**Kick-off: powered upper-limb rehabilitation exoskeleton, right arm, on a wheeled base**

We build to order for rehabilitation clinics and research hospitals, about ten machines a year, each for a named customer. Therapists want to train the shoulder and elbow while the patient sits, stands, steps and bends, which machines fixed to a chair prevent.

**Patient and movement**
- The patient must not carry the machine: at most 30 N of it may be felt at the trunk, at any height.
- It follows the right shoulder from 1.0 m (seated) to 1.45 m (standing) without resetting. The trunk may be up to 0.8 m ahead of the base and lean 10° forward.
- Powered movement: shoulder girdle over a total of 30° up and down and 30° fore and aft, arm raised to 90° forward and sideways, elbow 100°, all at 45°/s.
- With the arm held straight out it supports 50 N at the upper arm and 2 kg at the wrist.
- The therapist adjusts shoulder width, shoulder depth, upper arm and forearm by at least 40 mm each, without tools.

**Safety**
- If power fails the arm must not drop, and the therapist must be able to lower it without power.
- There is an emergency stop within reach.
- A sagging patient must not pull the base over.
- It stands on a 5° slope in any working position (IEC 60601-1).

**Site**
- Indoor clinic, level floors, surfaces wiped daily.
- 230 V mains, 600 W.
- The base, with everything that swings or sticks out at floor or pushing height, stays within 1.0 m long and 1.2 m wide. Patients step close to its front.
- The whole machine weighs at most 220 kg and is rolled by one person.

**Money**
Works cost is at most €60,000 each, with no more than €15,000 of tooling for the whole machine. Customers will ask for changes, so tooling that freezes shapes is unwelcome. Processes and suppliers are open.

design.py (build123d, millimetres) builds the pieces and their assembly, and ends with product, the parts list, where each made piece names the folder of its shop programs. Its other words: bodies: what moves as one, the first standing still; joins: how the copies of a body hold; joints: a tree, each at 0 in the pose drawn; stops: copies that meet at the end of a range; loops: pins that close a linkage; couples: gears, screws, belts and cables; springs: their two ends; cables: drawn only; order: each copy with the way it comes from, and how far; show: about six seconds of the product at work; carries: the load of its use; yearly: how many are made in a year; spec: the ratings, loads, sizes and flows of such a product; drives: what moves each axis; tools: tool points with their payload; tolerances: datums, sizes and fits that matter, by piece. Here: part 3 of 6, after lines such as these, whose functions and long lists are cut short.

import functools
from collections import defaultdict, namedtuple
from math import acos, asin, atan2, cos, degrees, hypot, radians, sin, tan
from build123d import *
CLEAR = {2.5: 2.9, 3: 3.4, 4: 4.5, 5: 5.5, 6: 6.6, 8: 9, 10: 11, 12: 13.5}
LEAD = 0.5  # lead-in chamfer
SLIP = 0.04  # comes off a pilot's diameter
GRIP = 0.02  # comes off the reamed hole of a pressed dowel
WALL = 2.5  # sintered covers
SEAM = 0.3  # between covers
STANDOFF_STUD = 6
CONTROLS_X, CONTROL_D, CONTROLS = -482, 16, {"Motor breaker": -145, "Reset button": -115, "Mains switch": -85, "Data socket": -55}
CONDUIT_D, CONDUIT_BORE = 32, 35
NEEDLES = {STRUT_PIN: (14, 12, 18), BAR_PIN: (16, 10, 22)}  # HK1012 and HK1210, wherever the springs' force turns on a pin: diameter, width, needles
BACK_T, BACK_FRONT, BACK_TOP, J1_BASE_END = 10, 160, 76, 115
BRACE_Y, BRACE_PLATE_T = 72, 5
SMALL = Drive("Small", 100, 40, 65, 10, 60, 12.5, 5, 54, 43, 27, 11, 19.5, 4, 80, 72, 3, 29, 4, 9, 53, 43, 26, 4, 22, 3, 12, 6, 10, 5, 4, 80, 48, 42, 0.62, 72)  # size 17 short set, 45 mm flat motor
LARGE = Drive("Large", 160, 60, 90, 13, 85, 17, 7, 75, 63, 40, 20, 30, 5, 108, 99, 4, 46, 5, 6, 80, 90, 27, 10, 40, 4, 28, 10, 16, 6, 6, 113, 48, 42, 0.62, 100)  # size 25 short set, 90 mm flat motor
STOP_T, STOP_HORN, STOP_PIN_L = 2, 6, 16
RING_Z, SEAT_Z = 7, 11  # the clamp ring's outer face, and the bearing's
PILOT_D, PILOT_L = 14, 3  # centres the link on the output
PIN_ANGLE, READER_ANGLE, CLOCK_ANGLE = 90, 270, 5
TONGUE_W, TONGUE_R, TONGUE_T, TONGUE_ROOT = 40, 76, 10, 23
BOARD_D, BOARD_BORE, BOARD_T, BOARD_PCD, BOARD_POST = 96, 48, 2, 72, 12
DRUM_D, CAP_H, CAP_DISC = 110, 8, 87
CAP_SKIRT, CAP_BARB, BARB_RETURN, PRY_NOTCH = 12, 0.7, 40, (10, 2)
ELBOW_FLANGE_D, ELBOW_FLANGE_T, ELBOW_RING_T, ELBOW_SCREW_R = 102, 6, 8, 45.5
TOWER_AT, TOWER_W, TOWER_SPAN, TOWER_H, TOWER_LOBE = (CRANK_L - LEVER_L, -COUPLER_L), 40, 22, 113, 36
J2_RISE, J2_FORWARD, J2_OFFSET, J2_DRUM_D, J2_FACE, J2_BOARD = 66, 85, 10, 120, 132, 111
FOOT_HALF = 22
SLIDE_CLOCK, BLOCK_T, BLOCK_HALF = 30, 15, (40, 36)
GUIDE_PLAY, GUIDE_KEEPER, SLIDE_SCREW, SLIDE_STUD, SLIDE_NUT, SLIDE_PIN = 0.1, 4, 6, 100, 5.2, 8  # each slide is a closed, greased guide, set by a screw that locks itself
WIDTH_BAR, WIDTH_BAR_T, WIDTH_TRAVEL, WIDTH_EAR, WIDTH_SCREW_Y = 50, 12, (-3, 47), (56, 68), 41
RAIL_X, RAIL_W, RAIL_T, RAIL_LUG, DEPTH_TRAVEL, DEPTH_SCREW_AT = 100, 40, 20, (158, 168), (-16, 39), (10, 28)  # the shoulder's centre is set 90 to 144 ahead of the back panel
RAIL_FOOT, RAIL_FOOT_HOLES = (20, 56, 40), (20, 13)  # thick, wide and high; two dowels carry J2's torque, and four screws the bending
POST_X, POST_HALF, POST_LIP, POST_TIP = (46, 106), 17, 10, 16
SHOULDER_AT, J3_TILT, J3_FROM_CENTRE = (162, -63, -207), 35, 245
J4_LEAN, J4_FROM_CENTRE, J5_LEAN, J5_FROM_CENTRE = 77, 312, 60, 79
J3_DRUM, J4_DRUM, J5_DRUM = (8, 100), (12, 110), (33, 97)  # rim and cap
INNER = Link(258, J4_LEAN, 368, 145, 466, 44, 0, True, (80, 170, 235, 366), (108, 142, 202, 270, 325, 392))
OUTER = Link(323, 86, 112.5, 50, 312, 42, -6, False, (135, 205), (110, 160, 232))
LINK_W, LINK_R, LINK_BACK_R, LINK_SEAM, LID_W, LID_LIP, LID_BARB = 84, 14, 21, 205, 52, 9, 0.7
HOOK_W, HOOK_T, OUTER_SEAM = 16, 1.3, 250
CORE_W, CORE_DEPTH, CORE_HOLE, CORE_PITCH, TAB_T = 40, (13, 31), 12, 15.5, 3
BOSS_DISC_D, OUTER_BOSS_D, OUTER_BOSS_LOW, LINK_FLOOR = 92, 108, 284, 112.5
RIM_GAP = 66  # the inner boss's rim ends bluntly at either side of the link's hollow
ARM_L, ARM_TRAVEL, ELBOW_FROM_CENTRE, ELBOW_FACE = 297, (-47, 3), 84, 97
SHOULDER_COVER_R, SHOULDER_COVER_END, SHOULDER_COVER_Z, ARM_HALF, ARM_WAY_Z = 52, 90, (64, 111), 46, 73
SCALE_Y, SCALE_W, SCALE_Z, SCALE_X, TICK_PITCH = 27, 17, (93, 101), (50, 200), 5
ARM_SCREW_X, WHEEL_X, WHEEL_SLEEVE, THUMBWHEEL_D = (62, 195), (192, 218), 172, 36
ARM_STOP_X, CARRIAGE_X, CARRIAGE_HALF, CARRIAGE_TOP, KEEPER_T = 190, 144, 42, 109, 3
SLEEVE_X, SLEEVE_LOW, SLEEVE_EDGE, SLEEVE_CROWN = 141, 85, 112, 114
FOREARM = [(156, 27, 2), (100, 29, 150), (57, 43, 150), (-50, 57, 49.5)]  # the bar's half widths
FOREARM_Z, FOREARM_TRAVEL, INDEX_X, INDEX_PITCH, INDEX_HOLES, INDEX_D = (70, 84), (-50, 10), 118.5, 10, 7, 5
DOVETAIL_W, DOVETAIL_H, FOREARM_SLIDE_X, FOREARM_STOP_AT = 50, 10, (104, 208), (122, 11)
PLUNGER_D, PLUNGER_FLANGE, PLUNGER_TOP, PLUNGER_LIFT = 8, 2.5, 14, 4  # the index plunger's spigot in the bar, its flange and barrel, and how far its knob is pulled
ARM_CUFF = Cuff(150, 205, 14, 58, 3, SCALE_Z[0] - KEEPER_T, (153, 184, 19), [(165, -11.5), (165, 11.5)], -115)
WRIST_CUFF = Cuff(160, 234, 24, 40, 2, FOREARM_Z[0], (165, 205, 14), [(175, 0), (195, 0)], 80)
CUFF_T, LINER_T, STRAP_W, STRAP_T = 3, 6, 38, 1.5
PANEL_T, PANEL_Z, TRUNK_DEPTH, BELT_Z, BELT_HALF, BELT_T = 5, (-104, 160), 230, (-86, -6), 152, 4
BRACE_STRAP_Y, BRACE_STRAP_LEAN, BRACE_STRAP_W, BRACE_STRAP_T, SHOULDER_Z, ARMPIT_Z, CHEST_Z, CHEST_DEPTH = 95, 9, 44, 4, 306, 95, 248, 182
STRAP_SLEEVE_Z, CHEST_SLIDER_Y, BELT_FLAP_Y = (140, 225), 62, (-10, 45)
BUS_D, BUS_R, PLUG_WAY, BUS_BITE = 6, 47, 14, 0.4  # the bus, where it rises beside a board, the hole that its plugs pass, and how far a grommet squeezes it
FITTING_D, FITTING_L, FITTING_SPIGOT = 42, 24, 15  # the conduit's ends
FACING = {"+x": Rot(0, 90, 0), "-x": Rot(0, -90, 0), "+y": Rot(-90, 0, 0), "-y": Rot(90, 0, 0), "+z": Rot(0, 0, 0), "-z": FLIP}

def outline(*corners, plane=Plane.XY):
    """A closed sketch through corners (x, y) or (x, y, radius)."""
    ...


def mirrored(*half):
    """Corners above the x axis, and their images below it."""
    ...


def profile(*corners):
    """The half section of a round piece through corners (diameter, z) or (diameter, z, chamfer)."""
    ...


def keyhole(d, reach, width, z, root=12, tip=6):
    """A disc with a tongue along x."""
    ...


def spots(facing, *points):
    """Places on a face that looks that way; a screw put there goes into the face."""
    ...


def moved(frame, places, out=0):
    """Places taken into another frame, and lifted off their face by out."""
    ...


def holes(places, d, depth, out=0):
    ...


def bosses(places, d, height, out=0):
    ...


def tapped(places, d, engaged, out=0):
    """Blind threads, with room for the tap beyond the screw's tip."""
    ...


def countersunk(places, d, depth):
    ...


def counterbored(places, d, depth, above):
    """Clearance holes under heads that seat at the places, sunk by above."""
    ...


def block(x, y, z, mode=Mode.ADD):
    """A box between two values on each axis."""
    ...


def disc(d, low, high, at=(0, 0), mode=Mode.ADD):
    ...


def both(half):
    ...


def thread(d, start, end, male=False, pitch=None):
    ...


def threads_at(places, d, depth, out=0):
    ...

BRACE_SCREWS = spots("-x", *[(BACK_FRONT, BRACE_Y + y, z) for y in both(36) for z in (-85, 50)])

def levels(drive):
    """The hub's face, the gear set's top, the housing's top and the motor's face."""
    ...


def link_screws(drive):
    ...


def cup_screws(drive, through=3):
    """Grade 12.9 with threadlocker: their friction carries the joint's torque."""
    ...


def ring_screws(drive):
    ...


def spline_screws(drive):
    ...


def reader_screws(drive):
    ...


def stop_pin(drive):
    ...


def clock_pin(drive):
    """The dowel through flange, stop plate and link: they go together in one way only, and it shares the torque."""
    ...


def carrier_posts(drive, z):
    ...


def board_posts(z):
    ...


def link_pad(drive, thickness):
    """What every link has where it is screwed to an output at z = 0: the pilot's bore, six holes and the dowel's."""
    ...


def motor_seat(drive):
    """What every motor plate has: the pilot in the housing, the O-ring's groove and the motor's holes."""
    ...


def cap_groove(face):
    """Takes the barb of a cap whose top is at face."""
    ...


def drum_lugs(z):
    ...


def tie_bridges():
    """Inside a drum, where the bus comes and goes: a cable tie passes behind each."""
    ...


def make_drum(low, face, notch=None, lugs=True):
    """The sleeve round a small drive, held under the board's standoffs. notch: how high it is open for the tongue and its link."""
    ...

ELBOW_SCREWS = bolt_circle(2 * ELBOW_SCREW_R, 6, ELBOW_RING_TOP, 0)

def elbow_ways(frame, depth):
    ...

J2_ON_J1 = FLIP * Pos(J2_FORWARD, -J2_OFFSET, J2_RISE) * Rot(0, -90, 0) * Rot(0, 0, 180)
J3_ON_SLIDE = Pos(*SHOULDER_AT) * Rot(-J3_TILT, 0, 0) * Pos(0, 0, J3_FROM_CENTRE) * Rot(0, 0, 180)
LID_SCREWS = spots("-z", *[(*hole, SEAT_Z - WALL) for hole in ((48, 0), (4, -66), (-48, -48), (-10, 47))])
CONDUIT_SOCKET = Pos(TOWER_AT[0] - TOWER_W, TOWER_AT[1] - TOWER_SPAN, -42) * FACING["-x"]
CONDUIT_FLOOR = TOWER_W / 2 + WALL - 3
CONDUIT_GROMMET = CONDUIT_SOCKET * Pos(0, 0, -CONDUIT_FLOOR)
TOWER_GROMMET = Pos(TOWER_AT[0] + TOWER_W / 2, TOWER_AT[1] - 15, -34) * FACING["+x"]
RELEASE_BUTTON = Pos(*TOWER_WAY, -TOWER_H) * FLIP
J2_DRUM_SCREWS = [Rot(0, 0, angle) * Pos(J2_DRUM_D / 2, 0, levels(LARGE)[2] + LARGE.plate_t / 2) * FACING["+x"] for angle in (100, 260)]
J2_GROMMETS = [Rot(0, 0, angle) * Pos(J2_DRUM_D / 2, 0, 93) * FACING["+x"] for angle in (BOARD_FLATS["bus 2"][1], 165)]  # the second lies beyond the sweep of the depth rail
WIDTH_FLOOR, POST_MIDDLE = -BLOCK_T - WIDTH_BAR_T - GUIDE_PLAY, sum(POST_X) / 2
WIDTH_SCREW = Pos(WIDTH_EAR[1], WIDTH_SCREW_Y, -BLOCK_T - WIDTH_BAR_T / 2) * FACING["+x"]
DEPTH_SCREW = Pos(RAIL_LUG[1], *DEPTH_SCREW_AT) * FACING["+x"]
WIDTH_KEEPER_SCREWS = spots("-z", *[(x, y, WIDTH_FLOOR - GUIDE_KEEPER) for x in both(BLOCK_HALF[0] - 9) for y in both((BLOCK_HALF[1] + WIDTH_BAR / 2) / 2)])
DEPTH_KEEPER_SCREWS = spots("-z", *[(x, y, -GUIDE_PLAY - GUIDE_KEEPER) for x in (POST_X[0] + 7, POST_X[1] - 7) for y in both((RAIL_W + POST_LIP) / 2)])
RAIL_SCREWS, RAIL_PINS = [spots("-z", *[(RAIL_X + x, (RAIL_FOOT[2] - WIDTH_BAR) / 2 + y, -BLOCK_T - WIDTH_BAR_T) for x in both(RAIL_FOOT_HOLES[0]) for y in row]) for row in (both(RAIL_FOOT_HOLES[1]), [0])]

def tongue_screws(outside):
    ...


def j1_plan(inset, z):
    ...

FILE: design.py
def make_j1_lid():
    middle = (TOWER_AT[0], TOWER_AT[1] - TOWER_SPAN / 2)
    with BuildPart() as lid:
        extrude(j1_plan(0, SEAT_Z - WALL), WALL)
        with BuildSketch(Plane.XY.offset(SEAT_Z)):
            with Locations(middle):
                SlotCenterToCenter(TOWER_SPAN, TOWER_W, rotation=90)
        extrude(amount=-SEAT_Z - TOWER_H)
        fillet(lid.edges().group_by(Axis.Z)[0], 5)
        bosses([CONDUIT_SOCKET], FITTING_D, TOWER_W - 5)
        with BuildSketch(Plane.XY.offset(SEAT_Z)):
            with Locations(middle):
                SlotCenterToCenter(TOWER_SPAN, TOWER_W - 2 * WALL, rotation=90)
        extrude(amount=WALL - SEAT_Z - TOWER_H, mode=Mode.SUBTRACT)
        holes([CONDUIT_SOCKET], CONDUIT_BORE, CONDUIT_FLOOR)
        holes([CONDUIT_GROMMET], PLUG_WAY + 4, 10, -3)
        holes([CONDUIT_GROMMET, TOWER_GROMMET], PLUG_WAY, 10, 1)
        holes([RELEASE_BUTTON], CONTROL_D + 0.2, WALL)
        disc(SMALL.case_d + 1, 0, SEAT_Z, mode=Mode.SUBTRACT)
        holes(LID_SCREWS, CLEAR[3], WALL)
    return lid.part


def make_j2_bracket():
    """J2's motor plate, with a foot that stands on J1."""
    _, _, low, top = levels(LARGE)
    sides, sole = (-J2_OFFSET - FOOT_HALF, FOOT_HALF - J2_OFFSET), (J2_RISE - SMALL.link_seat, J2_RISE)
    with BuildPart() as bracket:
        with BuildSketch(Plane.XY.offset(low)) as plan:
            Circle((LARGE.case_d - SLIP) / 2)
            with Locations((0, -J2_OFFSET)):
                Rectangle(J2_RISE, 2 * FOOT_HALF, align=(Align.MIN, Align.CENTER))
            fillet(plan.vertices().filter_by(lambda v: 10 < v.X < J2_RISE - 1), 7)
        extrude(amount=top - low)
        block(sole, sides, (low, J2_FORWARD + FOOT_HALF))
        motor_seat(LARGE)
        tapped(carrier_posts(LARGE, top), 3, STANDOFF_STUD)
        tapped(J2_DRUM_SCREWS, 4, 6, (LARGE.case_d - J2_DRUM_D) / 2)
        with Locations(J2_ON_J1.inverse()):
            link_pad(SMALL, SMALL.link_seat)
    return bracket.part


def make_j2_drum():
    big, small = J2_DRUM_D, DRUM_D
    with BuildPart() as drum:
        revolve(profile((big - 2 * WALL, 0.5), (big, 0.5, 0.8), (big, 103), (small, 110), (small, J2_FACE - CAP_H), (small - 2 * WALL, J2_FACE - CAP_H), (small - 2 * WALL, 109), (big - 2 * WALL, 102)), Axis.Z)
        cap_groove(J2_FACE)
        for angle in (60, 180, 300):
            with Locations(Rot(0, 0, angle)):
                block((BOARD_PCD / 2 - 5, DRUM_D / 2 - 0.5), both(5), (J2_BOARD - 6, J2_BOARD))
        holes(board_posts(J2_BOARD), 4, 6)
        bosses(J2_DRUM_SCREWS, 11, (J2_DRUM_D - LARGE.case_d) / 2 - 1, -1)
        holes(J2_DRUM_SCREWS, CLEAR[4], 8)
        holes(J2_GROMMETS, PLUG_WAY, 5)
        block((40, 70), (-J2_OFFSET - FOOT_HALF - 5, FOOT_HALF - J2_OFFSET + 5), (0, J2_FORWARD + FOOT_HALF + 2), Mode.SUBTRACT)
    return drum.part


def block_plan(z, *ear):
    x, y = BLOCK_HALF
    return outline((-x, -y, 6), (x, -y, 6), *(ear or [(x, y, 6)]), (-x, y, 6), plane=Plane.XY.offset(z))


def make_slide_block():
    link, (x, y), top = Rot(0, 0, SLIDE_CLOCK), BLOCK_HALF, WIDTH_SCREW_Y + 8
    with BuildPart() as guide:  # its ear is the nut of the width screw
        extrude(block_plan(WIDTH_FLOOR, (x, top, 4), (x - 16, top, 4), (x - 16, y, 6.5)), -WIDTH_FLOOR)
        block(both(x), both((WIDTH_BAR + GUIDE_PLAY) / 2), (WIDTH_FLOOR, -BLOCK_T), Mode.SUBTRACT)
        holes([Pos()], PILOT_D, PILOT_L + 0.5)
        holes([Pos()], SLIDE_PIN - GRIP, BLOCK_T)
        holes([link * clock_pin(LARGE)], LARGE.clock_pin + 0.1, BLOCK_T)
        counterbored(moved(link, link_screws(LARGE)), 5, LARGE.link_seat, BLOCK_T - LARGE.link_seat)
        tapped(WIDTH_KEEPER_SCREWS, 5, 12, -GUIDE_KEEPER)
        holes([WIDTH_SCREW], SLIDE_SCREW, 20, x - WIDTH_EAR[1])
    return guide.part


def make_guide_keeper(plan, screws):
    with BuildPart() as keeper:
        extrude(plan, GUIDE_KEEPER)
        countersunk(screws, 5, GUIDE_KEEPER)
    return keeper.part


def make_width_keeper():
    return make_guide_keeper(block_plan(WIDTH_FLOOR - GUIDE_KEEPER), WIDTH_KEEPER_SCREWS)


def make_depth_keeper():
    return make_guide_keeper(outline(*mirrored(*[(x, RAIL_W / 2 + POST_LIP + 2, 4) for x in POST_X[::-1]]), plane=Plane.XY.offset(-GUIDE_PLAY - GUIDE_KEEPER)), DEPTH_KEEPER_SCREWS)


def stop_slot(start, end):
    """For a slide's dowel; its ends are the stops."""
    with Locations(((start + end) / 2, 0)):
        SlotOverall(end - start + SLIDE_PIN, SLIDE_PIN + 1.2, mode=Mode.SUBTRACT)


def make_width_bar():
    half, end, (x0, x1), top = WIDTH_BAR / 2, RAIL_X + RAIL_FOOT[1] / 2, WIDTH_EAR, WIDTH_SCREW_Y + 8
    with BuildPart() as bar:
        with BuildSketch(Plane.XY.offset(-BLOCK_T - WIDTH_BAR_T)):
            add(outline((-72, -half, 8), (end, -half, 3), (end, RAIL_FOOT[2] - half, 3), (x1, RAIL_FOOT[2] - half, 6), (x1, top, 3), (x0, top, 3), (x0, half, 6), (-72, half, 8)))
            stop_slot(-WIDTH_TRAVEL[1], -WIDTH_TRAVEL[0])
        extrude(amount=WIDTH_BAR_T)
        holes(RAIL_SCREWS, CLEAR[6], WIDTH_BAR_T)
        holes(RAIL_PINS, SLIDE_PIN - GRIP, WIDTH_BAR_T)
        holes([WIDTH_SCREW], SLIDE_SCREW + 0.2, x1 - x0)
    return bar.part


RAIL = Plane((RAIL_X, -WIDTH_BAR / 2, 0), x_dir=(0, 0, 1), z_dir=(0, 1, 0)).location


def make_depth_rail():
    (y, z), (thick, wide, high) = DEPTH_SCREW_AT, RAIL_FOOT
    heel = [(thick - BLOCK_T, wide / 2), (-BLOCK_T, wide / 2)]
    with BuildPart() as rail:  # its foot stands on the width bar, and the lug at its end bears the depth screw
        with BuildSketch():
            add(outline(*mirrored((RAIL_LUG[1], RAIL_W / 2), (thick - BLOCK_T, RAIL_W / 2, 6.5), *heel)))
            stop_slot(POST_MIDDLE + DEPTH_TRAVEL[0], POST_MIDDLE + DEPTH_TRAVEL[1])
        extrude(amount=RAIL_T)
        extrude(outline(*mirrored(*heel)), high)
        block(RAIL_LUG, (y - 9, RAIL_W / 2), (RAIL_T, z + 8))
        holes([DEPTH_SCREW], SLIDE_SCREW + 0.2, RAIL_LUG[1] - RAIL_LUG[0])
        tapped(moved(RAIL.inverse(), RAIL_SCREWS), 6, 13, -WIDTH_BAR_T)
        holes(moved(RAIL.inverse(), RAIL_PINS), SLIDE_PIN - GRIP, 13, -WIDTH_BAR_T)
    return rail.part


def make_j3_post():
    """Rides on the rail, in the rail's coordinates, and is the nut of the depth screw; J3's tongue lies on its slope."""
    drive, seat, (x0, x1) = RAIL.inverse() * J3_ON_SLIDE, levels(SMALL)[2], POST_X
    slope = [in_plane(drive * Pos(0, side * (TONGUE_W / 2 + 2), seat - depth)) for side, depth in ((1, 0), (-1, 0), (-1, POST_TIP))]
    with BuildPart() as post:
        extrude(outline((x0, RAIL_T), (x1, RAIL_T), (x1, RAIL_T + 17, 8), *slope, (x0, RAIL_T + 25, 20), plane=Plane.XZ), POST_HALF, both=True)
        block(POST_X, both(RAIL_W / 2 + POST_LIP), (-GUIDE_PLAY, RAIL_T + 8))
        extrude(outline((x0 + 11, RAIL_T + 18, 6.5), (x1 - 13, RAIL_T + 18, 6.5), (x0 - 18, RAIL_T + 90, 6.5), plane=Plane.XZ), RAIL_W, both=True, mode=Mode.SUBTRACT)
        block(POST_X, both((RAIL_W + GUIDE_PLAY) / 2), (-GUIDE_PLAY, RAIL_T), Mode.SUBTRACT)
        holes(spots("-z", (POST_MIDDLE, 0, RAIL_T)), SLIDE_PIN - GRIP, 12)
        holes([DEPTH_SCREW], SLIDE_SCREW, x1 - x0, x1 - RAIL_LUG[1])
        holes(spots("-x", (x0, *DEPTH_SCREW_AT)), CLEAR[SLIDE_SCREW], x1 - x0 - 16)
        tapped(DEPTH_KEEPER_SCREWS, 5, 12, -GUIDE_KEEPER)
        tapped(moved(drive, tongue_screws(True)), 5, 10, -TONGUE_T)
    return post.part


# ---------------------------------------------------------------- shoulder links

J4_ON_INNER = Rot(0, J4_LEAN, 0) * Pos(0, 0, J4_FROM_CENTRE) * Rot(0, 0, 180)
J5_ON_OUTER = Rot(0, J5_LEAN, 0) * Pos(0, 0, J5_FROM_CENTRE) * Rot(0, 0, 180)


def knee(link, depth=0):
    """The corner of the line that runs so deep under the outer face, with its radius."""
    z, far, turn = link.top - depth, link.far - depth, radians(link.turn)
    return (far - z * cos(turn)) / sin(turn), z, link.radius - depth


def station(link, s):
    """The place on the outer face so far along it; z points out."""
    run, arc = knee(link)[0] - link.radius * tan(radians(link.turn / 2)), radians(link.turn) * link.radius
    return Pos(min(s, run), 0, link.top - link.radius) * Rot(0, degrees(min(max(s - run, 0), arc) / link.radius), 0) * Pos(max(s - run - arc, 0), 0, link.radius)


def in_plane(place):
    return place.position.X, place.position.Z


def along(link, *section, from_lid=False):
    """A section (y, depth, radius) swept along the link; depth counts from the outer face, or from the lid's."""
    flip = from_lid and link.lid_inside
    with BuildPart() as swept:
        with BuildLine(Plane.XZ) as path:
            FilletPolyline((0, link.top), knee(link)[:2], in_plane(station(link, link.length)), radius=link.radius)
        sweep(outline(*[(y + link.shift, link.top - (link.depth - depth if flip else depth), *rest) for y, depth, *rest in section], plane=Plane.YZ), path.wire())
    return swept.part


def band(half, near, far, radius=0):
    return [(-half, near, radius), (half, near, radius), (half, far, radius), (-half, far, radius)]


def tab_screws(link, sides=(-1, 1)):
    depth = CORE_DEPTH[1] + TAB_T if link.lid_inside else CORE_DEPTH[0] - TAB_T
    return [station(link, s) * Pos(0, side * 14, -depth) * FACING["-z" if link.lid_inside else "+z"] for s in link.tabs for side in sides]


def stretches(link, stations, length):
    return Compound([station(link, s) * Solid.make_box(length, 200, 80, Plane((-length / 2, -100, -60))) for s in stations])


def lighten(link, first, last):
    edges = [first - CORE_PITCH / 2, *[s + way * 3.5 for s in link.tabs for way in (-1, 1)], last + CORE_PITCH / 2]
    for start, end in zip(edges[::2], edges[1::2]):
        pitch = CORE_PITCH * (1.15 if link is INNER and start > LINK_SEAM else 1.6 if link is OUTER and start < 100 else 1)
        count = int((end - start) / pitch)
        for k in range(count):
            holes([station(link, start + (end - start) * (k + 0.5) / count) * Pos(0, CORE_W / 2, -sum(CORE_DEPTH) / 2) * FACING["+y"]], CORE_HOLE, CORE_W)
    tapped(tab_screws(link), 3, 6, 1 - TAB_T)

def make_inner_core():
    face, (near, far), pad = J3_FROM_CENTRE, CORE_DEPTH, J3_FROM_CENTRE - SMALL.link_seat
    tip = [in_plane(J4_ON_INNER * Pos(44, 0, levels(SMALL)[2] - depth)) for depth in (0, far - near)]
    with BuildPart() as core:
        extrude(outline((-21, pad, 2), (-21, face, 2), knee(INNER, near), *tip, knee(INNER, far), (40, INNER.top - far, 10), (22, pad, 6.5), plane=Plane.XZ), CORE_W / 2, both=True)
        with Locations((0, 0, face)):
            link_pad(SMALL, SMALL.link_seat)
        lighten(INNER, 48, 378)
        tapped(moved(J4_ON_INNER, tongue_screws(True)), 5, 10, -TONGUE_T)
    return core.part


def make_outer_core():
    face, (near, far), pad, seat = J4_FROM_CENTRE, CORE_DEPTH, J4_FROM_CENTRE - SMALL.link_seat, levels(SMALL)[2] + TONGUE_T
    tip = [in_plane(J5_ON_OUTER * Pos(r, 0, seat + rise)) for r, rise in ((60, 8), (44, 8), (44, 0), (84, 0))]
    with BuildPart() as core:
        extrude(outline((-21, pad, 2), (-21, face, 2), (26, face, 20), (40, OUTER.top - near, 20), knee(OUTER, near), (*tip[0], 6.5), *tip[1:], knee(OUTER, far), (32, OUTER.top - far, 6.5), (20, pad, 6.5), plane=Plane.XZ),
                CORE_W / 2, both=True)
        with Locations((0, 0, face)):
            link_pad(SMALL, SMALL.link_seat)
        lighten(OUTER, 46, 230)
        holes(moved(J5_ON_OUTER, tongue_screws(False)), 5, 34)
    return core.part


def pillar(frame, d, low=-400, high=400):
    return frame * Solid.make_cylinder(d / 2, high - low, Plane((0, 0, low)))


def link_hull(link, wall):
    half, back = LINK_W / 2 - wall, LINK_BACK_R if link.lid_inside else LINK_R
    return along(link, *band(half, wall, 0, LINK_R - wall)[:2], *band(half, 0, link.depth - wall, back - wall)[2:], from_lid=True)


def lid_seat(link, *ends):
    """In a hollow cover: the lips that the lid lies on and hooks under, the tabs on the core, and the opening. ends: what the opening stops at."""
    face = CORE_DEPTH[0]
    add(along(link, *band(LID_W / 2 + 3, 1.5, LID_LIP), from_lid=True).cut(*ends))
    add(along(link, *band(LID_W / 2 + 3, LID_LIP - 1, face), from_lid=True) & stretches(link, link.tabs, 10))
    add(along(link, *band(LID_W / 2 + SEAM, -1, WALL), from_lid=True).cut(*ends), mode=Mode.SUBTRACT)
    add(along(link, *band(LID_W / 2 - 2.5, 0, face - TAB_T), from_lid=True).cut(*ends), mode=Mode.SUBTRACT)
    add(along(link, *[(y - link.shift, depth) for y, depth, _ in band(8, 1, face + 1)], from_lid=True) & stretches(link, link.tabs, 12), mode=Mode.SUBTRACT)
    holes(tab_screws(link), CLEAR[3], TAB_T + 1, 0.5)


def lid_with_hooks(link):
    edge, root, barb = LID_W / 2 - 2.7, LID_LIP - 0.2, 0.2 + LID_BARB
    add(along(link, (-LID_W / 2, 0, 1), (LID_W / 2, 0, 1), (LID_W / 2, WALL), (-LID_W / 2, WALL), from_lid=True))
    for side in (-1, 1):
        hook = [(edge - HOOK_T, 1), (edge, 1), (edge, root), (edge + barb, root + barb / tan(radians(BARB_RETURN))), (edge - 0.4, root + 3.3), (edge - HOOK_T, root + 3.3)]  # ramped both ways
        add(along(link, *[(side * y, depth) for y, depth in hook], from_lid=True) & stretches(link, link.hooks, HOOK_W))
    notch = [(LID_W / 2 + y, depth) for y, depth, _ in band(PRY_NOTCH[1], -1, WALL + 1)]  # to prise it off
    add(along(link, *notch, from_lid=True) & stretches(link, link.tabs[:1], PRY_NOTCH[0]), mode=Mode.SUBTRACT)


def keep_side(side, x=(-200, 600)):
    block(x, (side * SEAM / 4, side * 100), (-100, 500), Mode.INTERSECT)


@functools.cache
def inner_shell():
    low, rim = INNER.top - INNER.depth + WALL + 0.2, J3_FROM_CENTRE + J3_DRUM[0] - 0.8
    with BuildPart() as shell:
        add(link_hull(INNER, 0))
        revolve(outline((0, low), (BOSS_DISC_D / 2 + 0.5, low), (DRUM_D / 2, low + 22, 40), (DRUM_D / 2, rim), (0, rim), plane=Plane.XZ), Axis.Z)
        add(pillar(J4_ON_INNER, DRUM_D, J4_DRUM[0] - 0.2, J4_DRUM[1] - CAP_H))
        add(link_hull(INNER, WALL).cut(pillar(Pos(), BOSS_DISC_D - 3), pillar(Pos(), BOSS_DISC_D + 2 * WALL, high=low + 2)), mode=Mode.SUBTRACT)  # a collar ties the disc's seat to the wall
        add(pillar(Pos(), DRUM_D + 1.6, rim - 2, rim) & Box(DRUM_D + 10, RIM_GAP, 600, mode=Mode.PRIVATE), mode=Mode.SUBTRACT)
        revolve(profile((0, low - 5), (BOSS_DISC_D + 2 * SEAM, low - 5), (BOSS_DISC_D + 2 * SEAM, low), (BOSS_DISC_D - 7, low), (BOSS_DISC_D - 7, low + 2), (BOSS_DISC_D - 2, low + 2), (BOSS_DISC_D - 2, low + 5),
                        (DRUM_D - 2 * WALL, low + 25), (DRUM_D - 2 * WALL, rim), (DRUM_D + 1.6, rim), (DRUM_D + 1.6, INNER.top + 1), (0, INNER.top + 1)), Axis.Z, mode=Mode.SUBTRACT)
        add(pillar(J4_ON_INNER, DRUM_D - 2 * WALL, 0, J4_DRUM[1]), mode=Mode.SUBTRACT)
        lid_seat(INNER, pillar(Pos(), BOSS_DISC_D + 2 * SEAM - 0.2), pillar(J4_ON_INNER, DRUM_D + 0.2))
        bridge = pillar(J4_ON_INNER, DRUM_D + 2) - pillar(J4_ON_INNER, DRUM_D - 2 * WALL)
        add(along(INNER, *band(LID_W / 2 + 5, WALL - 0.3, LID_LIP - 0.5), from_lid=True) & bridge)
        add(pillar(J4_ON_INNER, DRUM_D + 2, J4_DRUM[1] - 22, J4_DRUM[1]), mode=Mode.SUBTRACT)
        add(J4_ON_INNER * make_drum(J4_DRUM[1] - 24, J4_DRUM[1], lugs=False))
        with Locations(J4_ON_INNER):
            drum_lugs(levels(SMALL)[3])
            tie_bridges()
    return shell.part


def make_inner_cover(side):
    with BuildPart() as half:
        add(inner_shell())
        keep_side(side, (-100, LINK_SEAM - SEAM))
    return half.part


def make_arch_cover(side):
    with BuildPart() as half:
        add(inner_shell())
        keep_side(side, (LINK_SEAM, 600))
    return half.part


def make_boss_disc():
    with BuildPart() as face:
        revolve(profile((0, 0), (BOSS_DISC_D, 0, 1), (BOSS_DISC_D, WALL), (BOSS_DISC_D - 7.6, WALL), (BOSS_DISC_D - 7.6, WALL + 2.4), (BOSS_DISC_D - 3, WALL + 2.4), (BOSS_DISC_D - 3, WALL + 4.4),
                        (BOSS_DISC_D - 12, WALL + 4.4), (BOSS_DISC_D - 12, WALL), (0, WALL)), Axis.Z)
    return face.part


def make_inner_lid():
    with BuildPart() as lid:
        lid_with_hooks(INNER)
        for frame, d, face in ((Pos(), BOSS_DISC_D, INNER.top - INNER.depth), (J4_ON_INNER, DRUM_D, INNER.far - INNER.depth - J4_FROM_CENTRE)):
            add(frame * Solid.make_cone(d / 2 - 0.5, d / 2 + 4.5, 5, Plane((0, 0, face - 1))), mode=Mode.SUBTRACT)
    return lid.part


@functools.cache
def outer_shell():
    floor, j4_drum = LINK_FLOOR - J5_FROM_CENTRE, pillar(Pos(), DRUM_D + 1, 0, 400)
    with BuildPart() as shell:
        add(link_hull(OUTER, 0).cut(pillar(J5_ON_OUTER, 300, -100, floor)))
        revolve(outline((0, OUTER_BOSS_LOW), (OUTER_BOSS_D / 2, OUTER_BOSS_LOW, 3), (OUTER_BOSS_D / 2, OUTER.top + 0.2), (0, OUTER.top + 0.2), plane=Plane.XZ), Axis.Z)
        add(link_hull(OUTER, WALL).cut(pillar(J5_ON_OUTER, 300, -100, floor + WALL), pillar(Pos(), OUTER_BOSS_D - 12)), mode=Mode.SUBTRACT)
        disc(OUTER_BOSS_D - 2 * WALL, OUTER_BOSS_LOW + WALL, OUTER.top + 1, mode=Mode.SUBTRACT)
        lid_seat(OUTER, j4_drum)
        add((link_hull(OUTER, -1) - link_hull(OUTER, 0.6)) & stretches(OUTER, [OUTER_SEAM], 0.8), mode=Mode.SUBTRACT)
        add(pillar(J5_ON_OUTER, DRUM_D + 2 * SEAM, 0, 120), mode=Mode.SUBTRACT)
    return shell.part


def make_outer_cover(side):
    with BuildPart() as half:
        add(outer_shell())
        keep_side(side)
    return half.part


def make_outer_lid():
    with BuildPart() as lid:
        lid_with_hooks(OUTER)
        add(pillar(Pos(), DRUM_D + 1 + 2 * SEAM, 0, 400), mode=Mode.SUBTRACT)
        add(pillar(J5_ON_OUTER, DRUM_D + 2 * SEAM, 0, 120), mode=Mode.SUBTRACT)
    return lid.part


# ---------------------------------------------------------------- upper arm

ELBOW_ON_ARM = Pos(ARM_L, 0, ELBOW_FROM_CENTRE)
BRACKET_LOW = J5_FROM_CENTRE - SMALL.link_seat
SCALE_SCREWS = spots("-z", *[(x, y, SCALE_Z[0] - 9) for x in (58, 77) for y in both(SCALE_Y)])
PAD_SCREWS = spots("-z", (32, 0, SHOULDER_COVER_Z[0] - 3), (74, 0, SHOULDER_COVER_Z[0] - 3))
SHOULDER_COVER_SCREWS = [place for way in ("+y", "-y") for place in spots(way, (67.5, int(way[0] + "1") * (ARM_HALF - 1), SCALE_Z[0] - 5))]
SLEEVE_SCREWS = [place for way in ("+y", "-y") for place in spots(way, *[(x, int(way[0] + "1") * ARM_HALF, CARRIAGE_TOP - 4) for x in (160, 215)])]
KEEPER_SCREWS = spots("-z", *[(x, y, SCALE_Z[0] - KEEPER_T) for x in (CARRIAGE_X + 7, 230) for y in both(11.5)])
ARM_SCREW = Pos(0, 0, SCALE_Z[1]) * FACING["+x"]
SCALE_HALF = SCALE_Y + SCALE_W / 2


def make_arm_bracket():
    start, end = SCALE_X[0], SHOULDER_COVER_END - 5
    with BuildPart() as bracket:
        extrude(outline(*mirrored((end, SCALE_HALF + 1, 3), (start, SCALE_HALF + 1, 10), (14, 22, 30), (-22, 22, 21)), plane=Plane.XY.offset(BRACKET_LOW)), SCALE_Z[0] - BRACKET_LOW)
        block((-30, start), both(50), (J5_FROM_CENTRE, SCALE_Z[0]), Mode.SUBTRACT)
        block((start, end), both(8), (SCALE_Z[0], SCALE_Z[1] + 6))
        block((start, end), both(SCALE_Y - SCALE_W / 2), (SCALE_Z[0], SCALE_Z[0] + 4))  # the scale bars lie against it, and so parallel
        for side in (-1, 1):
            extrude(outline((start - 6, side * 14, 4.5), (end + 10, side * 14), (end + 10, side * 60), (start - 6, side * 60), plane=Plane.XY.offset(BRACKET_LOW)), 7, mode=Mode.SUBTRACT)
        with Locations((0, 0, J5_FROM_CENTRE)):
            link_pad(SMALL, SMALL.link_seat)
        counterbored(SCALE_SCREWS, 5, 9, 10)
        tapped([ARM_SCREW * Pos(0, 0, end)], 8, end - ARM_SCREW_X[0])
        tapped(PAD_SCREWS, 4, 5.5, PAD_SCREWS[0].position.Z - BRACKET_LOW)
        tapped(SHOULDER_COVER_SCREWS, 3, 6, SCALE_HALF + 2 - ARM_HALF)
    return bracket.part


def ticks():
    """Where each tick starts and ends on a bar that lies along the x axis."""
    return [((x, -2), (x, 2 + 2 * (k % 2))) for k, x in enumerate(range(SHOULDER_COVER_END + 3, SLEEVE_X + 3, TICK_PITCH))]


def make_scale_bar():
    with BuildPart() as bar:
        block(SCALE_X, both(SCALE_W / 2), SCALE_Z)
        with BuildSketch(Plane.XY.offset(SCALE_Z[0])):
            with Locations((ARM_STOP_X + sum(ARM_TRAVEL) / 2, 0)):
                SlotOverall(ARM_TRAVEL[1] - ARM_TRAVEL[0] + 4, 4.6)
        extrude(amount=SCALE_Z[1] - SCALE_Z[0], mode=Mode.SUBTRACT)
        with BuildSketch(Plane.XY.offset(SCALE_Z[1])):
            for (x, y0), (_, y1) in ticks():
                with Locations((x, (y0 + y1) / 2)):
                    SlotCenterToCenter(y1 - y0, 1, rotation=90)
        extrude(amount=-0.3, mode=Mode.SUBTRACT)
        holes(spots("+z", *[(screw.position.X, 0, SCALE_Z[1]) for screw in SCALE_SCREWS[::2]]), 5, 8)
    return bar.part


def make_threaded_rod(d, length):
    with BuildPart() as rod:
        revolve(profile((0, -length), (d, -length, 0.1 * d), (d, 0, 0.1 * d), (0, 0)), Axis.Z)
    return rod.part


def make_thumbwheel():
    low, high = WHEEL_X
    with BuildPart() as wheel:  # knurled, with an M8 thread in its sleeve
        revolve(profile((8, WHEEL_SLEEVE), (16, WHEEL_SLEEVE, LEAD), (16, low), (THUMBWHEEL_D, low, 1), (THUMBWHEEL_D, high, 1), (12, high), (12, WHEEL_SLEEVE + 20), (8, WHEEL_SLEEVE + 20)), Axis.Z)
    return wheel.part


def make_carriage():
    ring = ELBOW_FROM_CENTRE + SEAT_Z + ELBOW_FLANGE_T
    with BuildPart() as carriage:
        with BuildSketch(Plane.XY.offset(ring)):
            with Locations(Pos(ARM_L, 0) * Rot(0, 0, 180)):
                add(Pos(0, 0, -ring) * keyhole(ELBOW_FLANGE_D, ARM_L - CARRIAGE_X, 2 * CARRIAGE_HALF, ring, 12, 2))
        extrude(amount=CARRIAGE_TOP - ring)
        extrude(outline(*mirrored((238, CARRIAGE_HALF), (CARRIAGE_X, CARRIAGE_HALF, 2)), plane=Plane.XY.offset(SCALE_Z[0])), ring - SCALE_Z[0])
        for y, width, top in ((-SCALE_Y, SCALE_W + 0.1, SCALE_Z[1] + 0.1), (SCALE_Y, SCALE_W + 0.1, SCALE_Z[1] + 0.1), (0, 9, SCALE_Z[1] + 4.5)):
            extrude(outline(*[(x, y + way * width / 2, 3.5) for x, way in ((130, -1), (251 - 5 * (y == 0), -1), (251 - 5 * (y == 0), 1), (130, 1))], plane=Plane.XY.offset(SCALE_Z[0])), top - SCALE_Z[0], mode=Mode.SUBTRACT)
        extrude(wheel_window(SCALE_Z[0]), 20, mode=Mode.SUBTRACT)
        disc(SMALL.case_d, SCALE_Z[0], CARRIAGE_TOP, (ARM_L, 0), Mode.SUBTRACT)
        holes(moved(ELBOW_ON_ARM, ELBOW_SCREWS), CLEAR[4], ELBOW_RING_T)
        elbow_ways(ELBOW_ON_ARM, CARRIAGE_TOP - SCALE_Z[0])
        holes(spots("+z", *[(ARM_STOP_X, y, CARRIAGE_TOP) for y in both(SCALE_Y)]), 4 - GRIP, 10)
        holes(KEEPER_SCREWS + spots("-z", *[(*hole, ARM_CUFF.seat) for hole in ARM_CUFF.screws]), 4, 30)
        tapped(SLEEVE_SCREWS, 3, 6, CARRIAGE_HALF - ARM_HALF)
    return carriage.part


def wheel_window(z):
    half = THUMBWHEEL_D / 2 + 3.5
    return outline(*mirrored((WHEEL_X[1] + 0.1, half, 3.5), (WHEEL_X[0] - 0.5, half, 3.5), (WHEEL_X[0] - 0.5, 11.5, 1), (WHEEL_SLEEVE - 0.1, 11.5, 3.5)), plane=Plane.XY.offset(z))


def make_keeper():
    with BuildPart() as keeper:
        extrude(outline(*mirrored((238, CARRIAGE_HALF, 2), (CARRIAGE_X, CARRIAGE_HALF, 2)), plane=Plane.XY.offset(ARM_CUFF.seat)), KEEPER_T)
        extrude(outline(*mirrored((WHEEL_X[1] + 2, 20, 3), (WHEEL_X[0] - 2, 20, 3))), CARRIAGE_TOP, mode=Mode.SUBTRACT)
        countersunk(KEEPER_SCREWS, 4, KEEPER_T)
        holes(spots("-z", *[(*hole, ARM_CUFF.seat) for hole in ARM_CUFF.screws]), CLEAR[4], KEEPER_T)
    return keeper.part


def shoulder_plan(inset, z):
    return keyhole(2 * (SHOULDER_COVER_R - inset), SHOULDER_COVER_END - inset, 2 * (ARM_HALF - 1 - inset), z, 60 + inset, 4 - inset)


def make_shoulder_cover():
    low, top = SHOULDER_COVER_Z
    with BuildPart() as shell:
        extrude(shoulder_plan(0, low), top - low)
        fillet(shell.edges().group_by(Axis.Z)[-1], 2)
        extrude(shoulder_plan(WALL, low), top - low - WALL, mode=Mode.SUBTRACT)
        disc(2 * (SHOULDER_COVER_R - WALL) - 1, low, top, mode=Mode.SUBTRACT)
        block((SHOULDER_COVER_END - 5, SHOULDER_COVER_END), both(SCALE_HALF + 0.5), (SCALE_Z[0] - 8, SCALE_Z[1] + 5), Mode.SUBTRACT)
        bosses(SHOULDER_COVER_SCREWS, 9, ARM_HALF - SCALE_HALF - 3, -1)
        holes(SHOULDER_COVER_SCREWS, CLEAR[3], 10)
        holes(spots("+x", (SHOULDER_COVER_END, -SCALE_Y, ARM_WAY_Z)), BUS_D + 2, 5)  # open below: the bus is laid in before the pad goes on
        block((SHOULDER_COVER_END - 5, SHOULDER_COVER_END), [y - SCALE_Y for y in both(BUS_D / 2 + 1)], (low, ARM_WAY_Z), Mode.SUBTRACT)
    return shell.part


def make_shoulder_pad():
    low = SHOULDER_COVER_Z[0]
    with BuildPart() as pad:
        extrude(shoulder_plan(0, low - 3), 3 - 0.1)
        fillet(pad.edges().group_by(Axis.Z)[0], 2)
        bosses(PAD_SCREWS, 12, BRACKET_LOW - low + 3)
        countersunk(PAD_SCREWS, 4, 10)
    return pad.part


def sleeve_hull(wall):
    half = ARM_HALF - wall
    with BuildPart() as hull:
        with BuildSketch(Plane.YZ.offset(SLEEVE_X + wall)) as section:
            with BuildLine():
                Polyline((-half, SLEEVE_EDGE - wall), (-half, SLEEVE_LOW - wall), (half, SLEEVE_LOW - wall), (half, SLEEVE_EDGE - wall))
                ThreePointArc((half, SLEEVE_EDGE - wall), (0, SLEEVE_CROWN - wall), (-half, SLEEVE_EDGE - wall))
            make_face()
            fillet(section.vertices().group_by(Axis.Y)[-1], 3.2 - wall)
        extrude(amount=ARM_L - SLEEVE_X - wall)
        if not wall:
            fillet(hull.faces().sort_by(Axis.X)[0].edges().filter_by(lambda edge: edge.center().Z > SLEEVE_LOW + 1), 2)
    return hull.part


def make_elbow_cover():
    middle, axis = sum(WHEEL_X) / 2, SLEEVE_CROWN - 36
    with BuildPart() as shell:
        add(sleeve_hull(0))
        with BuildPart(mode=Mode.PRIVATE) as blister:
            with BuildSketch(Plane.XY.offset(axis)):
                with BuildLine():
                    Polyline((middle - 56, 35), (middle - 56, 0), (middle + 56, 0), (middle + 56, 35))
                    ThreePointArc((middle + 56, 35), (middle, 38.5), (middle - 56, 35))
                make_face()
            revolve(axis=Axis((0, 0, axis), (1, 0, 0)))
            block((0, 400), both(50), (SLEEVE_EDGE - 1, 200), Mode.INTERSECT)
        add(blister.part)
        add(ELBOW_ON_ARM * make_drum(SLEEVE_LOW - ELBOW_FROM_CENTRE, ELBOW_FACE))
        add(sleeve_hull(WALL), mode=Mode.SUBTRACT)
        disc(DRUM_D - 2 * WALL, SLEEVE_LOW, SLEEVE_CROWN + 4, (ARM_L, 0), Mode.SUBTRACT)
        block((SLEEVE_X - 1, SLEEVE_X + 4), both(SCALE_HALF + 0.5), (SLEEVE_LOW, SCALE_Z[1] + 0.8), Mode.SUBTRACT)
        block((SLEEVE_X - 1, SLEEVE_X + 4), both(5), (SLEEVE_LOW, SCALE_Z[1] + 5), Mode.SUBTRACT)
        extrude(outline(*mirrored((WHEEL_X[1] + 1, 15.5, 1.5), (WHEEL_X[0] - 1, 15.5, 1.5))), 130, mode=Mode.SUBTRACT)
        bosses(SLEEVE_SCREWS, 7, ARM_HALF - CARRIAGE_HALF - 1, -1)
        holes(SLEEVE_SCREWS, CLEAR[3], 5)
    return shell.part


# ---------------------------------------------------------------- forearm and cuffs

DOVETAIL_TOP = FOREARM_Z[0] + DOVETAIL_H
DOVETAIL_POCKET = (28, FOREARM_SLIDE_X[0] + FOREARM_TRAVEL[0] - 1)
PLUNGER_SCREWS = spots("+z", *[(x, 0, PLUNGER_FLANGE) for x in both(12)])


def dovetail(play):
    narrow = DOVETAIL_W / 2 - DOVETAIL_H * tan(radians(30))
    return [(-narrow - play, FOREARM_Z[0]), (narrow + play, FOREARM_Z[0]), (DOVETAIL_W / 2 + play, DOVETAIL_TOP), (-DOVETAIL_W / 2 - play, DOVETAIL_TOP)]


def make_forearm_bar():
    low, top = FOREARM_Z
    with BuildPart() as bar:
        extrude(outline(*mirrored(*FOREARM), plane=Plane.XY.offset(low)), top - low)
        extrude(outline(*dovetail(0.15), plane=Plane.YZ.offset(DOVETAIL_POCKET[1] - 10)), 150, mode=Mode.SUBTRACT)
        extrude(outline(*mirrored((DOVETAIL_POCKET[1], 30, 6.5), (DOVETAIL_POCKET[0], 30, 6.5)), plane=Plane.XY.offset(low)), DOVETAIL_H, mode=Mode.SUBTRACT)  # run-out of the dovetail cutter
        with BuildSketch(Plane.XY.offset(DOVETAIL_TOP)):
            with Locations((FOREARM_STOP_AT[0] + sum(FOREARM_TRAVEL) / 2, FOREARM_STOP_AT[1])):
                SlotOverall(FOREARM_TRAVEL[1] - FOREARM_TRAVEL[0] + 4, 4.6)
        extrude(amount=2.2, mode=Mode.SUBTRACT)
        holes(spots("+z", (INDEX_X, 0, top)), PLUNGER_D + 0.1, top - low)
        holes(moved(Pos(INDEX_X, 0, top), PLUNGER_SCREWS), 3, top - low)
        with Locations((0, 0, top)):
            holes([Pos()], PILOT_D, top - low)
            holes([clock_pin(SMALL)], SMALL.clock_pin + 0.1, 7)
            counterbored(link_screws(SMALL), 4, SMALL.link_seat, top - low - SMALL.link_seat)
    return bar.part


def make_forearm_slide():
    with BuildPart() as slide:
        extrude(outline(*dovetail(0), plane=Plane.YZ.offset(FOREARM_SLIDE_X[0])), FOREARM_SLIDE_X[1] - FOREARM_SLIDE_X[0])
        holes(spots("+z", *[(INDEX_X - FOREARM_TRAVEL[0] - INDEX_PITCH * k, 0, DOVETAIL_TOP) for k in range(INDEX_HOLES)]), INDEX_D + 0.2, PLUNGER_LIFT)
        holes([Pos(*FOREARM_STOP_AT, DOVETAIL_TOP)], 4 - GRIP, DOVETAIL_H)
        tapped(spots("-z", *[(*hole, FOREARM_Z[0]) for hole in WRIST_CUFF.screws]), 4, 5.5)
    return slide.part


def make_plunger_body():
    with BuildPart() as body:
        with BuildSketch():  # the flange lies on z = 0; the spring inside isn't drawn
            SlotOverall(34, 12)
        extrude(amount=PLUNGER_FLANGE)
        disc(PLUNGER_D, DOVETAIL_TOP - FOREARM_Z[1] + 0.2, 0)
        disc(12, 0, PLUNGER_TOP)
        disc(INDEX_D + 0.1, -DOVETAIL_H, PLUNGER_TOP, mode=Mode.SUBTRACT)
        holes(PLUNGER_SCREWS, CLEAR[3], PLUNGER_FLANGE)
    return body.part


def make_plunger_pin():
    with BuildPart() as pin:
        tip, knob = DOVETAIL_TOP - FOREARM_Z[1] - PLUNGER_LIFT + 0.6, PLUNGER_TOP + 0.2
        revolve(profile((0, tip), (INDEX_D, tip, 0.8), (INDEX_D, knob), (16, knob, 1), (16, knob + 12, 1.5), (0, knob + 12)), Axis.Z)
    return pin.part


def cuff_screws(cuff):
    return spots("-z", *[(*hole, cuff.centre + cuff.r + 0.5) for hole in cuff.screws])


def ring_along_x(cuff, start, end, inner, outer, edge, rise=0):
    z = cuff.centre + rise
    revolve(outline((start, inner, edge), (end, inner, edge), (end, outer, edge), (start, outer, edge), plane=Plane.XY.offset(z)), Axis((0, 0, z), (1, 0, 0)))


def open_cuff(cuff):
    extrude(outline((0, cuff.centre), *[(y, cuff.centre - 80) for y in both(56)], plane=Plane.YZ.offset(cuff.start - 10)), 120, mode=Mode.SUBTRACT)


def make_cuff_shell(cuff):
    start, end, half = cuff.boss
    with BuildPart() as shell:
        ring_along_x(cuff, cuff.start, cuff.end, cuff.r - CUFF_T - cuff.swell - 2, cuff.r + cuff.swell, 1.2, cuff.swell)
        extrude(outline(*mirrored((end, half, 4), (start, half, 4)), plane=Plane.XY.offset(cuff.seat)), cuff.centre + cuff.r - 5 - cuff.seat)
        with Locations(Pos(0, 0, cuff.centre) * FACING["+x"]):
            disc(2 * (cuff.r - CUFF_T), cuff.start - 5, cuff.end + 5, mode=Mode.SUBTRACT)
        open_cuff(cuff)
        counterbored(cuff_screws(cuff), 4, 30, 10)
    return shell.part


def make_cuff_liner(cuff):
    with BuildPart() as liner:
        ring_along_x(cuff, cuff.start - 4, cuff.end + 4, cuff.r - CUFF_T - LINER_T, cuff.r - CUFF_T, 2.5)
    return liner.part


def make_cuff_strap(cuff):
    middle, r = (cuff.start + cuff.end) / 2, cuff.r + cuff.swell
    with BuildPart() as strap:  # with its ratchet buckle and the loose end
        ring_along_x(cuff, middle - STRAP_W / 2, middle + STRAP_W / 2, r, r + STRAP_T, 0, cuff.swell)
        block((cuff.start, cuff.end), both(cuff.boss[2] + 1), (cuff.centre, 200), Mode.SUBTRACT)
        with Locations(Pos(middle, 0, cuff.centre + cuff.swell) * Rot(cuff.buckle, 0, 0)):
            block(both(STRAP_W / 2 + 3), both(16), (r + 0.5, r + 11))
            block(both(STRAP_W / 2 - 3), (-4, 20), (r + 11, r + 17))
            block(both(12), (16, 18), (r + 16, r + 32))
    return strap.part


# ---------------------------------------------------------------- trunk brace

PANEL_X = BACK_FRONT + BRACE_PLATE_T
TRUNK_X = PANEL_X + PANEL_T
BELT_STRAPS_X = TRUNK_X + 90


def make_back_panel():
    low, top = PANEL_Z
    with BuildPart() as panel:
        extrude(outline(*[(y, z, 20) for z, y in mirrored((top, 140), (top - 60, 140), (30, 70), (low, 85))], plane=Plane.YZ.offset(PANEL_X)), PANEL_T)
        holes(moved(Pos(BRACE_PLATE_T, -BRACE_Y, 0), BRACE_SCREWS), 5, PANEL_T)
    return panel.part


def waist(out, z):
    return outline(*mirrored((TRUNK_X + TRUNK_DEPTH + out, BELT_HALF + out, 125 + out), (TRUNK_X - out, BELT_HALF + out, 80 + out)), plane=Plane.XY.offset(z))


def make_belt():
    low, top = BELT_Z
    with BuildPart() as flap:
        extrude(waist(3 * STRAP_T, low + 2), STRAP_W + 4)
        block((TRUNK_X + TRUNK_DEPTH / 2, 600), BELT_FLAP_Y, BELT_Z, Mode.INTERSECT)
    with BuildPart() as belt:  # with the lower band that tightens it, and the flap that closes that
        extrude(waist(STRAP_T, low + 4), STRAP_W)
        block((0, BELT_STRAPS_X), both(300), BELT_Z, Mode.SUBTRACT)
        add(flap.part)
        extrude(waist(0, low), top - low)
        extrude(waist(-BELT_T, low), top - low, mode=Mode.SUBTRACT)
    return belt.part


def make_belt_strap():
    low = BELT_Z[1] - STRAP_W + 4
    with BuildPart() as strap:
        extrude(waist(STRAP_T, low), STRAP_W - 6)
        extrude(waist(0, low), STRAP_W, mode=Mode.SUBTRACT)
        block((0, BELT_STRAPS_X), both(300), (low, low + STRAP_W), Mode.SUBTRACT)
    return strap.part


def strap_loop(inset):
    back, front = TRUNK_X + inset, TRUNK_X + CHEST_DEPTH - inset
    return outline((back, ARMPIT_Z + inset, 25 - inset), (front, ARMPIT_Z + inset, 80 - inset), (front, SHOULDER_Z - inset, 50 - inset), (back, SHOULDER_Z - inset, 90 - inset), plane=Plane.XZ)


def make_shoulder_strap():
    with BuildPart() as strap:  # with its padded sleeve below the chest strap, and the webbing loop on top
        extrude(strap_loop(-2), BRACE_STRAP_W / 2 + 2, both=True)
        block((TRUNK_X + CHEST_DEPTH / 2, 600), both(BRACE_STRAP_W), STRAP_SLEEVE_Z, Mode.INTERSECT)
        extrude(strap_loop(0), BRACE_STRAP_W / 2, both=True)
        block((TRUNK_X + 95, TRUNK_X + 120), both(BRACE_STRAP_W / 2), (SHOULDER_Z, SHOULDER_Z + STRAP_T))
        extrude(strap_loop(BRACE_STRAP_T), BRACE_STRAP_W, both=True, mode=Mode.SUBTRACT)
    return strap.part


def make_chest_strap():
    x, z = TRUNK_X + CHEST_DEPTH, CHEST_Z
    with BuildPart() as strap:  # with its side-release buckle, two sliders and the loose end
        for y in both(CHEST_SLIDER_Y):
            block((x, x + 5), (y - 4, y + 4), (z - 16, z + 16))
        block((x, x + STRAP_T), both(BRACE_STRAP_Y + 22), (z - 12.5, z + 12.5))
        extrude(outline(*mirrored((30, 17, 5), (-26, 17, 5)), plane=Plane((x, 0, z), (0, 1, 0), (1, 0, 0))), 10)
        with Locations(Pos(x, -55, z) * Rot(34, 0, 0)):
            block((1, 1 + STRAP_T), both(12.5), (-80, 0))
    return strap.part


# ---------------------------------------------------------------- putting it together

PIECES, PLACES, BODIES = {}, defaultdict(list), defaultdict(list, frame=[])
JOINS, JOINTS, STOPS, LOOPS, COUPLES, SPRINGS, DRIVES, GROUPS = [], [], [], [], [], [], [], []
WHITE, BLUE, GREY, BLACK = "#f1efea paint", "#1747ad paint", "#b9b6b0 plastic", "#18181a plastic"
ALUMINIUM, STRONG_ALUMINIUM, STEEL, STAINLESS = "aluminium 6061-T6", "aluminium 7075-T6", "mild steel S235", "stainless steel 304"
SCREWS = {"Cap": "ISO4762", "Sunk": "ISO10642", "Button": "ISO7380", "Set": "ISO4026"}  # fitted with threadlocker wherever they go into metal on the moving links


def made(name, material, finish, **more):
    PIECES.setdefault(name, {"folder": name.lower().replace(" ", "_").replace("-", "_"), "material": material, "finish": finish, **more})
    return name


def bought(name, sold_as, material=None, finish=None, grams=None, **more):
    PIECES.setdefault(name, {"bought": sold_as, **({"material": material, "finish": finish, "grams": grams} if material else {}), **more})
    return name


def cover(name, finish=WHITE):
    return made(name, "PA12", finish)


def dowel(d, length):
    return bought(f"Dowel {d}x{length}", f"hardened dowel pin {d} m6 x {length}, steel, ISO 8734", "hardened steel, 60 HRC", "ground steel", round(0.006 * d * d * length, 1))


def standoff(length):
    return bought(f"Standoff M3x{length}", f"hexagon standoff M3 x {length}, male and female", "brass", "nickel", round(0.2 * length + 0.3, 1),
                  threads=[thread(3, (0, 0, 0), (0, 0, -STANDOFF_STUD), True), thread(3, (0, 0, length), (0, 0, max(length - 8, 0.5)))])


def insert(d, length):
    return bought(f"Insert M{d}x{length}", f"INSERT M{d}x{length}")


def conduit_fitting():
    return bought("Conduit fitting", f"locking fitting for corrugated conduit {CONDUIT_D}, spigot {CONDUIT_BORE}, holds 300 N", "ABS", BLACK, 16)


def split_grommet():
    return bought(f"Grommet {BUS_D}x{PLUG_WAY}x3", f"split strain relief grommet {BUS_D} x {PLUG_WAY} x 3, grips the sheath with 60 N", "rubber", "black rubber", 1.4)


def fit_needles(bench, body, bore, frame, depth, ways, seat):
    """Needle bearings on the y axis, pressed into the seat until their outer ends lie at that distance from the middle."""
    d, length, _ = NEEDLES[bore]
    sold_as = f"drawn cup needle bearing HK{bore}{length}, {bore} x {d} x {length}"
    for way in ways:
        cup, _ = bench.unit(frame * FACING[way] * Pos(0, 0, depth - length / 2), (body, bought(f"Needle cup HK{bore}{length}", sold_as, "case-hardened sheet steel", "bright steel", 2.64)),
                            (body, bought(f"Needles HK{bore}{length}", sold_as, "bearing steel 100Cr6", "bright steel", 2.16)), travel=20)
        JOINS.append([cup, seat, "press"])


def toothed_washer():
    return bought("Toothed washer M10", "toothed lock washer 10.5 x 18, DIN 6798 A", "steel", "zinc steel", 1.2)


def point(frame, *xyz):
    return [round(v, 3) for v in (frame * Pos(*xyz)).position]


def direction(frame, *xyz):
    return [round(v, 6) + 0.0 for v in (frame * Pos(*xyz)).position - frame.position]


def copy_of(body, piece, place):
    PLACES[piece].append(place)
    BODIES[body].append(name := f"{piece}-{len(PLACES[piece])}")
    return name


def placed(piece, shape):
    return [place * shape for place in PLACES[piece]]


def joint(name, kind, on, moves, frame, reach=None, axis=(0, 0, 1), **more):
    JOINTS.append({"name": name, "type": kind, "on": on, "moves": moves, "at": point(frame, 0, 0, 0), "axis": direction(frame, *axis), **({"range": list(reach)} if reach else {}), **more})


def about(pose, reach):
    return reach[0] - pose, reach[1] - pose


def stops(name, reach, *between):
    STOPS.extend({"joint": name, "at": end, "between": list(between)} for end in reach)


class Bench:
    """The steps of the whole, or of a group that is built aside. A way is where a piece comes from, in its own frame."""

    def __init__(self, name=None):
        self.name, self.steps = name, []

    def step(self, copies, frame, way=(0, 0, 1), travel=40, **more):
        self.steps.append({"put": copies, **({"from": direction(frame, *way), "travel": travel} if self.steps else {}), **more})

    def put(self, body, piece, place, way=(0, 0, 1), travel=40, **joins):
        name = copy_of(body, piece, place)
        self.step([name], place, way, travel)
        JOINS.extend([name, other, kind] for kind, others in joins.items() for other in ([others] if isinstance(others, str) else others))
        return name

    def put_all(self, body, piece, places, way=(0, 0, 1), travel=40, **joins):
        """Copies that come from the same side go in at one step."""
        names, sides = [copy_of(body, piece, place) for place in places], defaultdict(list)
        for name, place in zip(names, places):
            sides[tuple(direction(place, *way))].append(name)
        for side, row in sides.items():
            self.step(row, Pos(), side, travel)
        JOINS.extend([name, other, kind] for kind, other in joins.items() for name in names)
        return names

    def screws(self, body, kind, d, length, frame, places, travel=None):
        piece = bought(f"{kind} screw M{d}x{length}", f"{SCREWS[kind]} M{d}x{length}")
        return self.put_all(body, piece, moved(frame, places), travel=travel or length + 3)

    def unit(self, place, *parts, way=(0, 0, 1), travel=40):
        """The parts (body, piece) of one bought unit."""
        names = [copy_of(body, piece, place) for body, piece in parts]
        self.step(names, place, way, travel)
        return names

    def take(self, group, frame, way=(0, 0, 1), travel=60):
        GROUPS.append({"group": group.name, "steps": group.steps})
        self.step([f"@{group.name}"], frame, way, travel)


def build_output(bench, drive, fixed, turning, frame, link):
    """The crossed-roller bearing in its seat, with hub, flange, clamp ring and stop pin."""
    size, small = drive.name, drive is SMALL
    sold_as = f"crossed roller bearing {drive.bore} x {drive.bearing_d} x {drive.bearing_w}, sealed, split outer ring"
    output = Bench(f"{turning} bearing")
    output.put(turning, made(f"{size} output hub", STRONG_ALUMINIUM, "aluminium", threads=[
        thread(5, (0, 0, SEAT_Z + 2.1), (0, 0, levels(drive)[0] + 2)), *threads_at(link_screws(drive), drive.link_screw, drive.bearing_w + 0.9, -drive.link_seat - SEAT_Z - 2.1),
        *threads_at(cup_screws(drive), drive.boss_screw, drive.bearing_w + 0.9, -3)]), link)
    output.unit(frame * Pos(0, 0, SEAT_Z), (fixed, bought(f"{size} bearing outer ring", sold_as, "bearing steel", "ground steel", 93 if small else 175)),
                (turning, bought(f"{size} bearing inner ring", sold_as, "bearing steel", "ground steel", 67 if small else 125)), way=(0, 0, -1))
    flange = output.put(turning, made(f"{size} output flange", STRONG_ALUMINIUM, "aluminium"), link, (0, 0, -1))
    output.screws(turning, "Cap", 5, 12, link, spots("-z", (0, 0, RING_Z)))
    output.put(turning, dowel(drive.clock_pin, 16), link * clock_pin(drive) * Pos(0, 0, -5), (0, 0, -1), press=flange)
    bench.take(output, frame, (0, 0, -1))
    ring = bench.put(fixed, made(f"{size} clamp ring", STRONG_ALUMINIUM, "aluminium"), frame, (0, 0, -1))
    bench.screws(fixed, "Sunk", drive.ring_screw, 10, frame, ring_screws(drive))
    bench.put(fixed, dowel(drive.pin, STOP_PIN_L), frame * stop_pin(drive), (0, 0, -1), press=ring)
    return flange


def build_gear(bench, drive, fixed, turning, frame, link, housing):
    """Housing, output, encoder and the strain-wave set less its wave generator."""
    size, small = drive.name, drive is SMALL
    bench.put(fixed, made(housing, ALUMINIUM, "aluminium"), frame)
    flange = build_output(bench, drive, fixed, turning, frame, link)
    sold_as = f"magnetic ring encoder {drive.encoder_d} mm, absolute 20 bit, 5 V"
    bench.put(turning, bought(f"{size} encoder ring", sold_as + ", ring", "stainless steel", "dark grey steel", 15 if small else 35), link, (0, 0, -1), glue=flange)
    bench.put(fixed, bought("Encoder reader", "reader for magnetic ring encoder, 5 V", "PBT", BLACK, 1), frame * Rot(0, 0, READER_ANGLE) * Pos(drive.encoder_d / 2, 0, 0), (0, 0, -1))
    bench.screws(fixed, "Cap", 2.5, 5, frame, reader_screws(drive))
    cup = bench.put(turning, bought(f"{size} flexspline", reducer(drive), "alloy steel", "bright steel", 20 if small else 50), link)
    bench.screws(turning, "Cap", drive.boss_screw, 10, link, cup_screws(drive))
    bench.put(fixed, bought(f"{size} circular spline", reducer(drive), "cast iron", "grey steel", 45 if small else 115), frame)
    bench.screws(fixed, "Cap", 3, 10 if small else 14, frame, spline_screws(drive))
    return cup


def reducer(drive):
    return f"strain wave reducer, short cup set {17 if drive is SMALL else 25}, {drive.ratio} to 1, {16 if drive is SMALL else 47} N m"
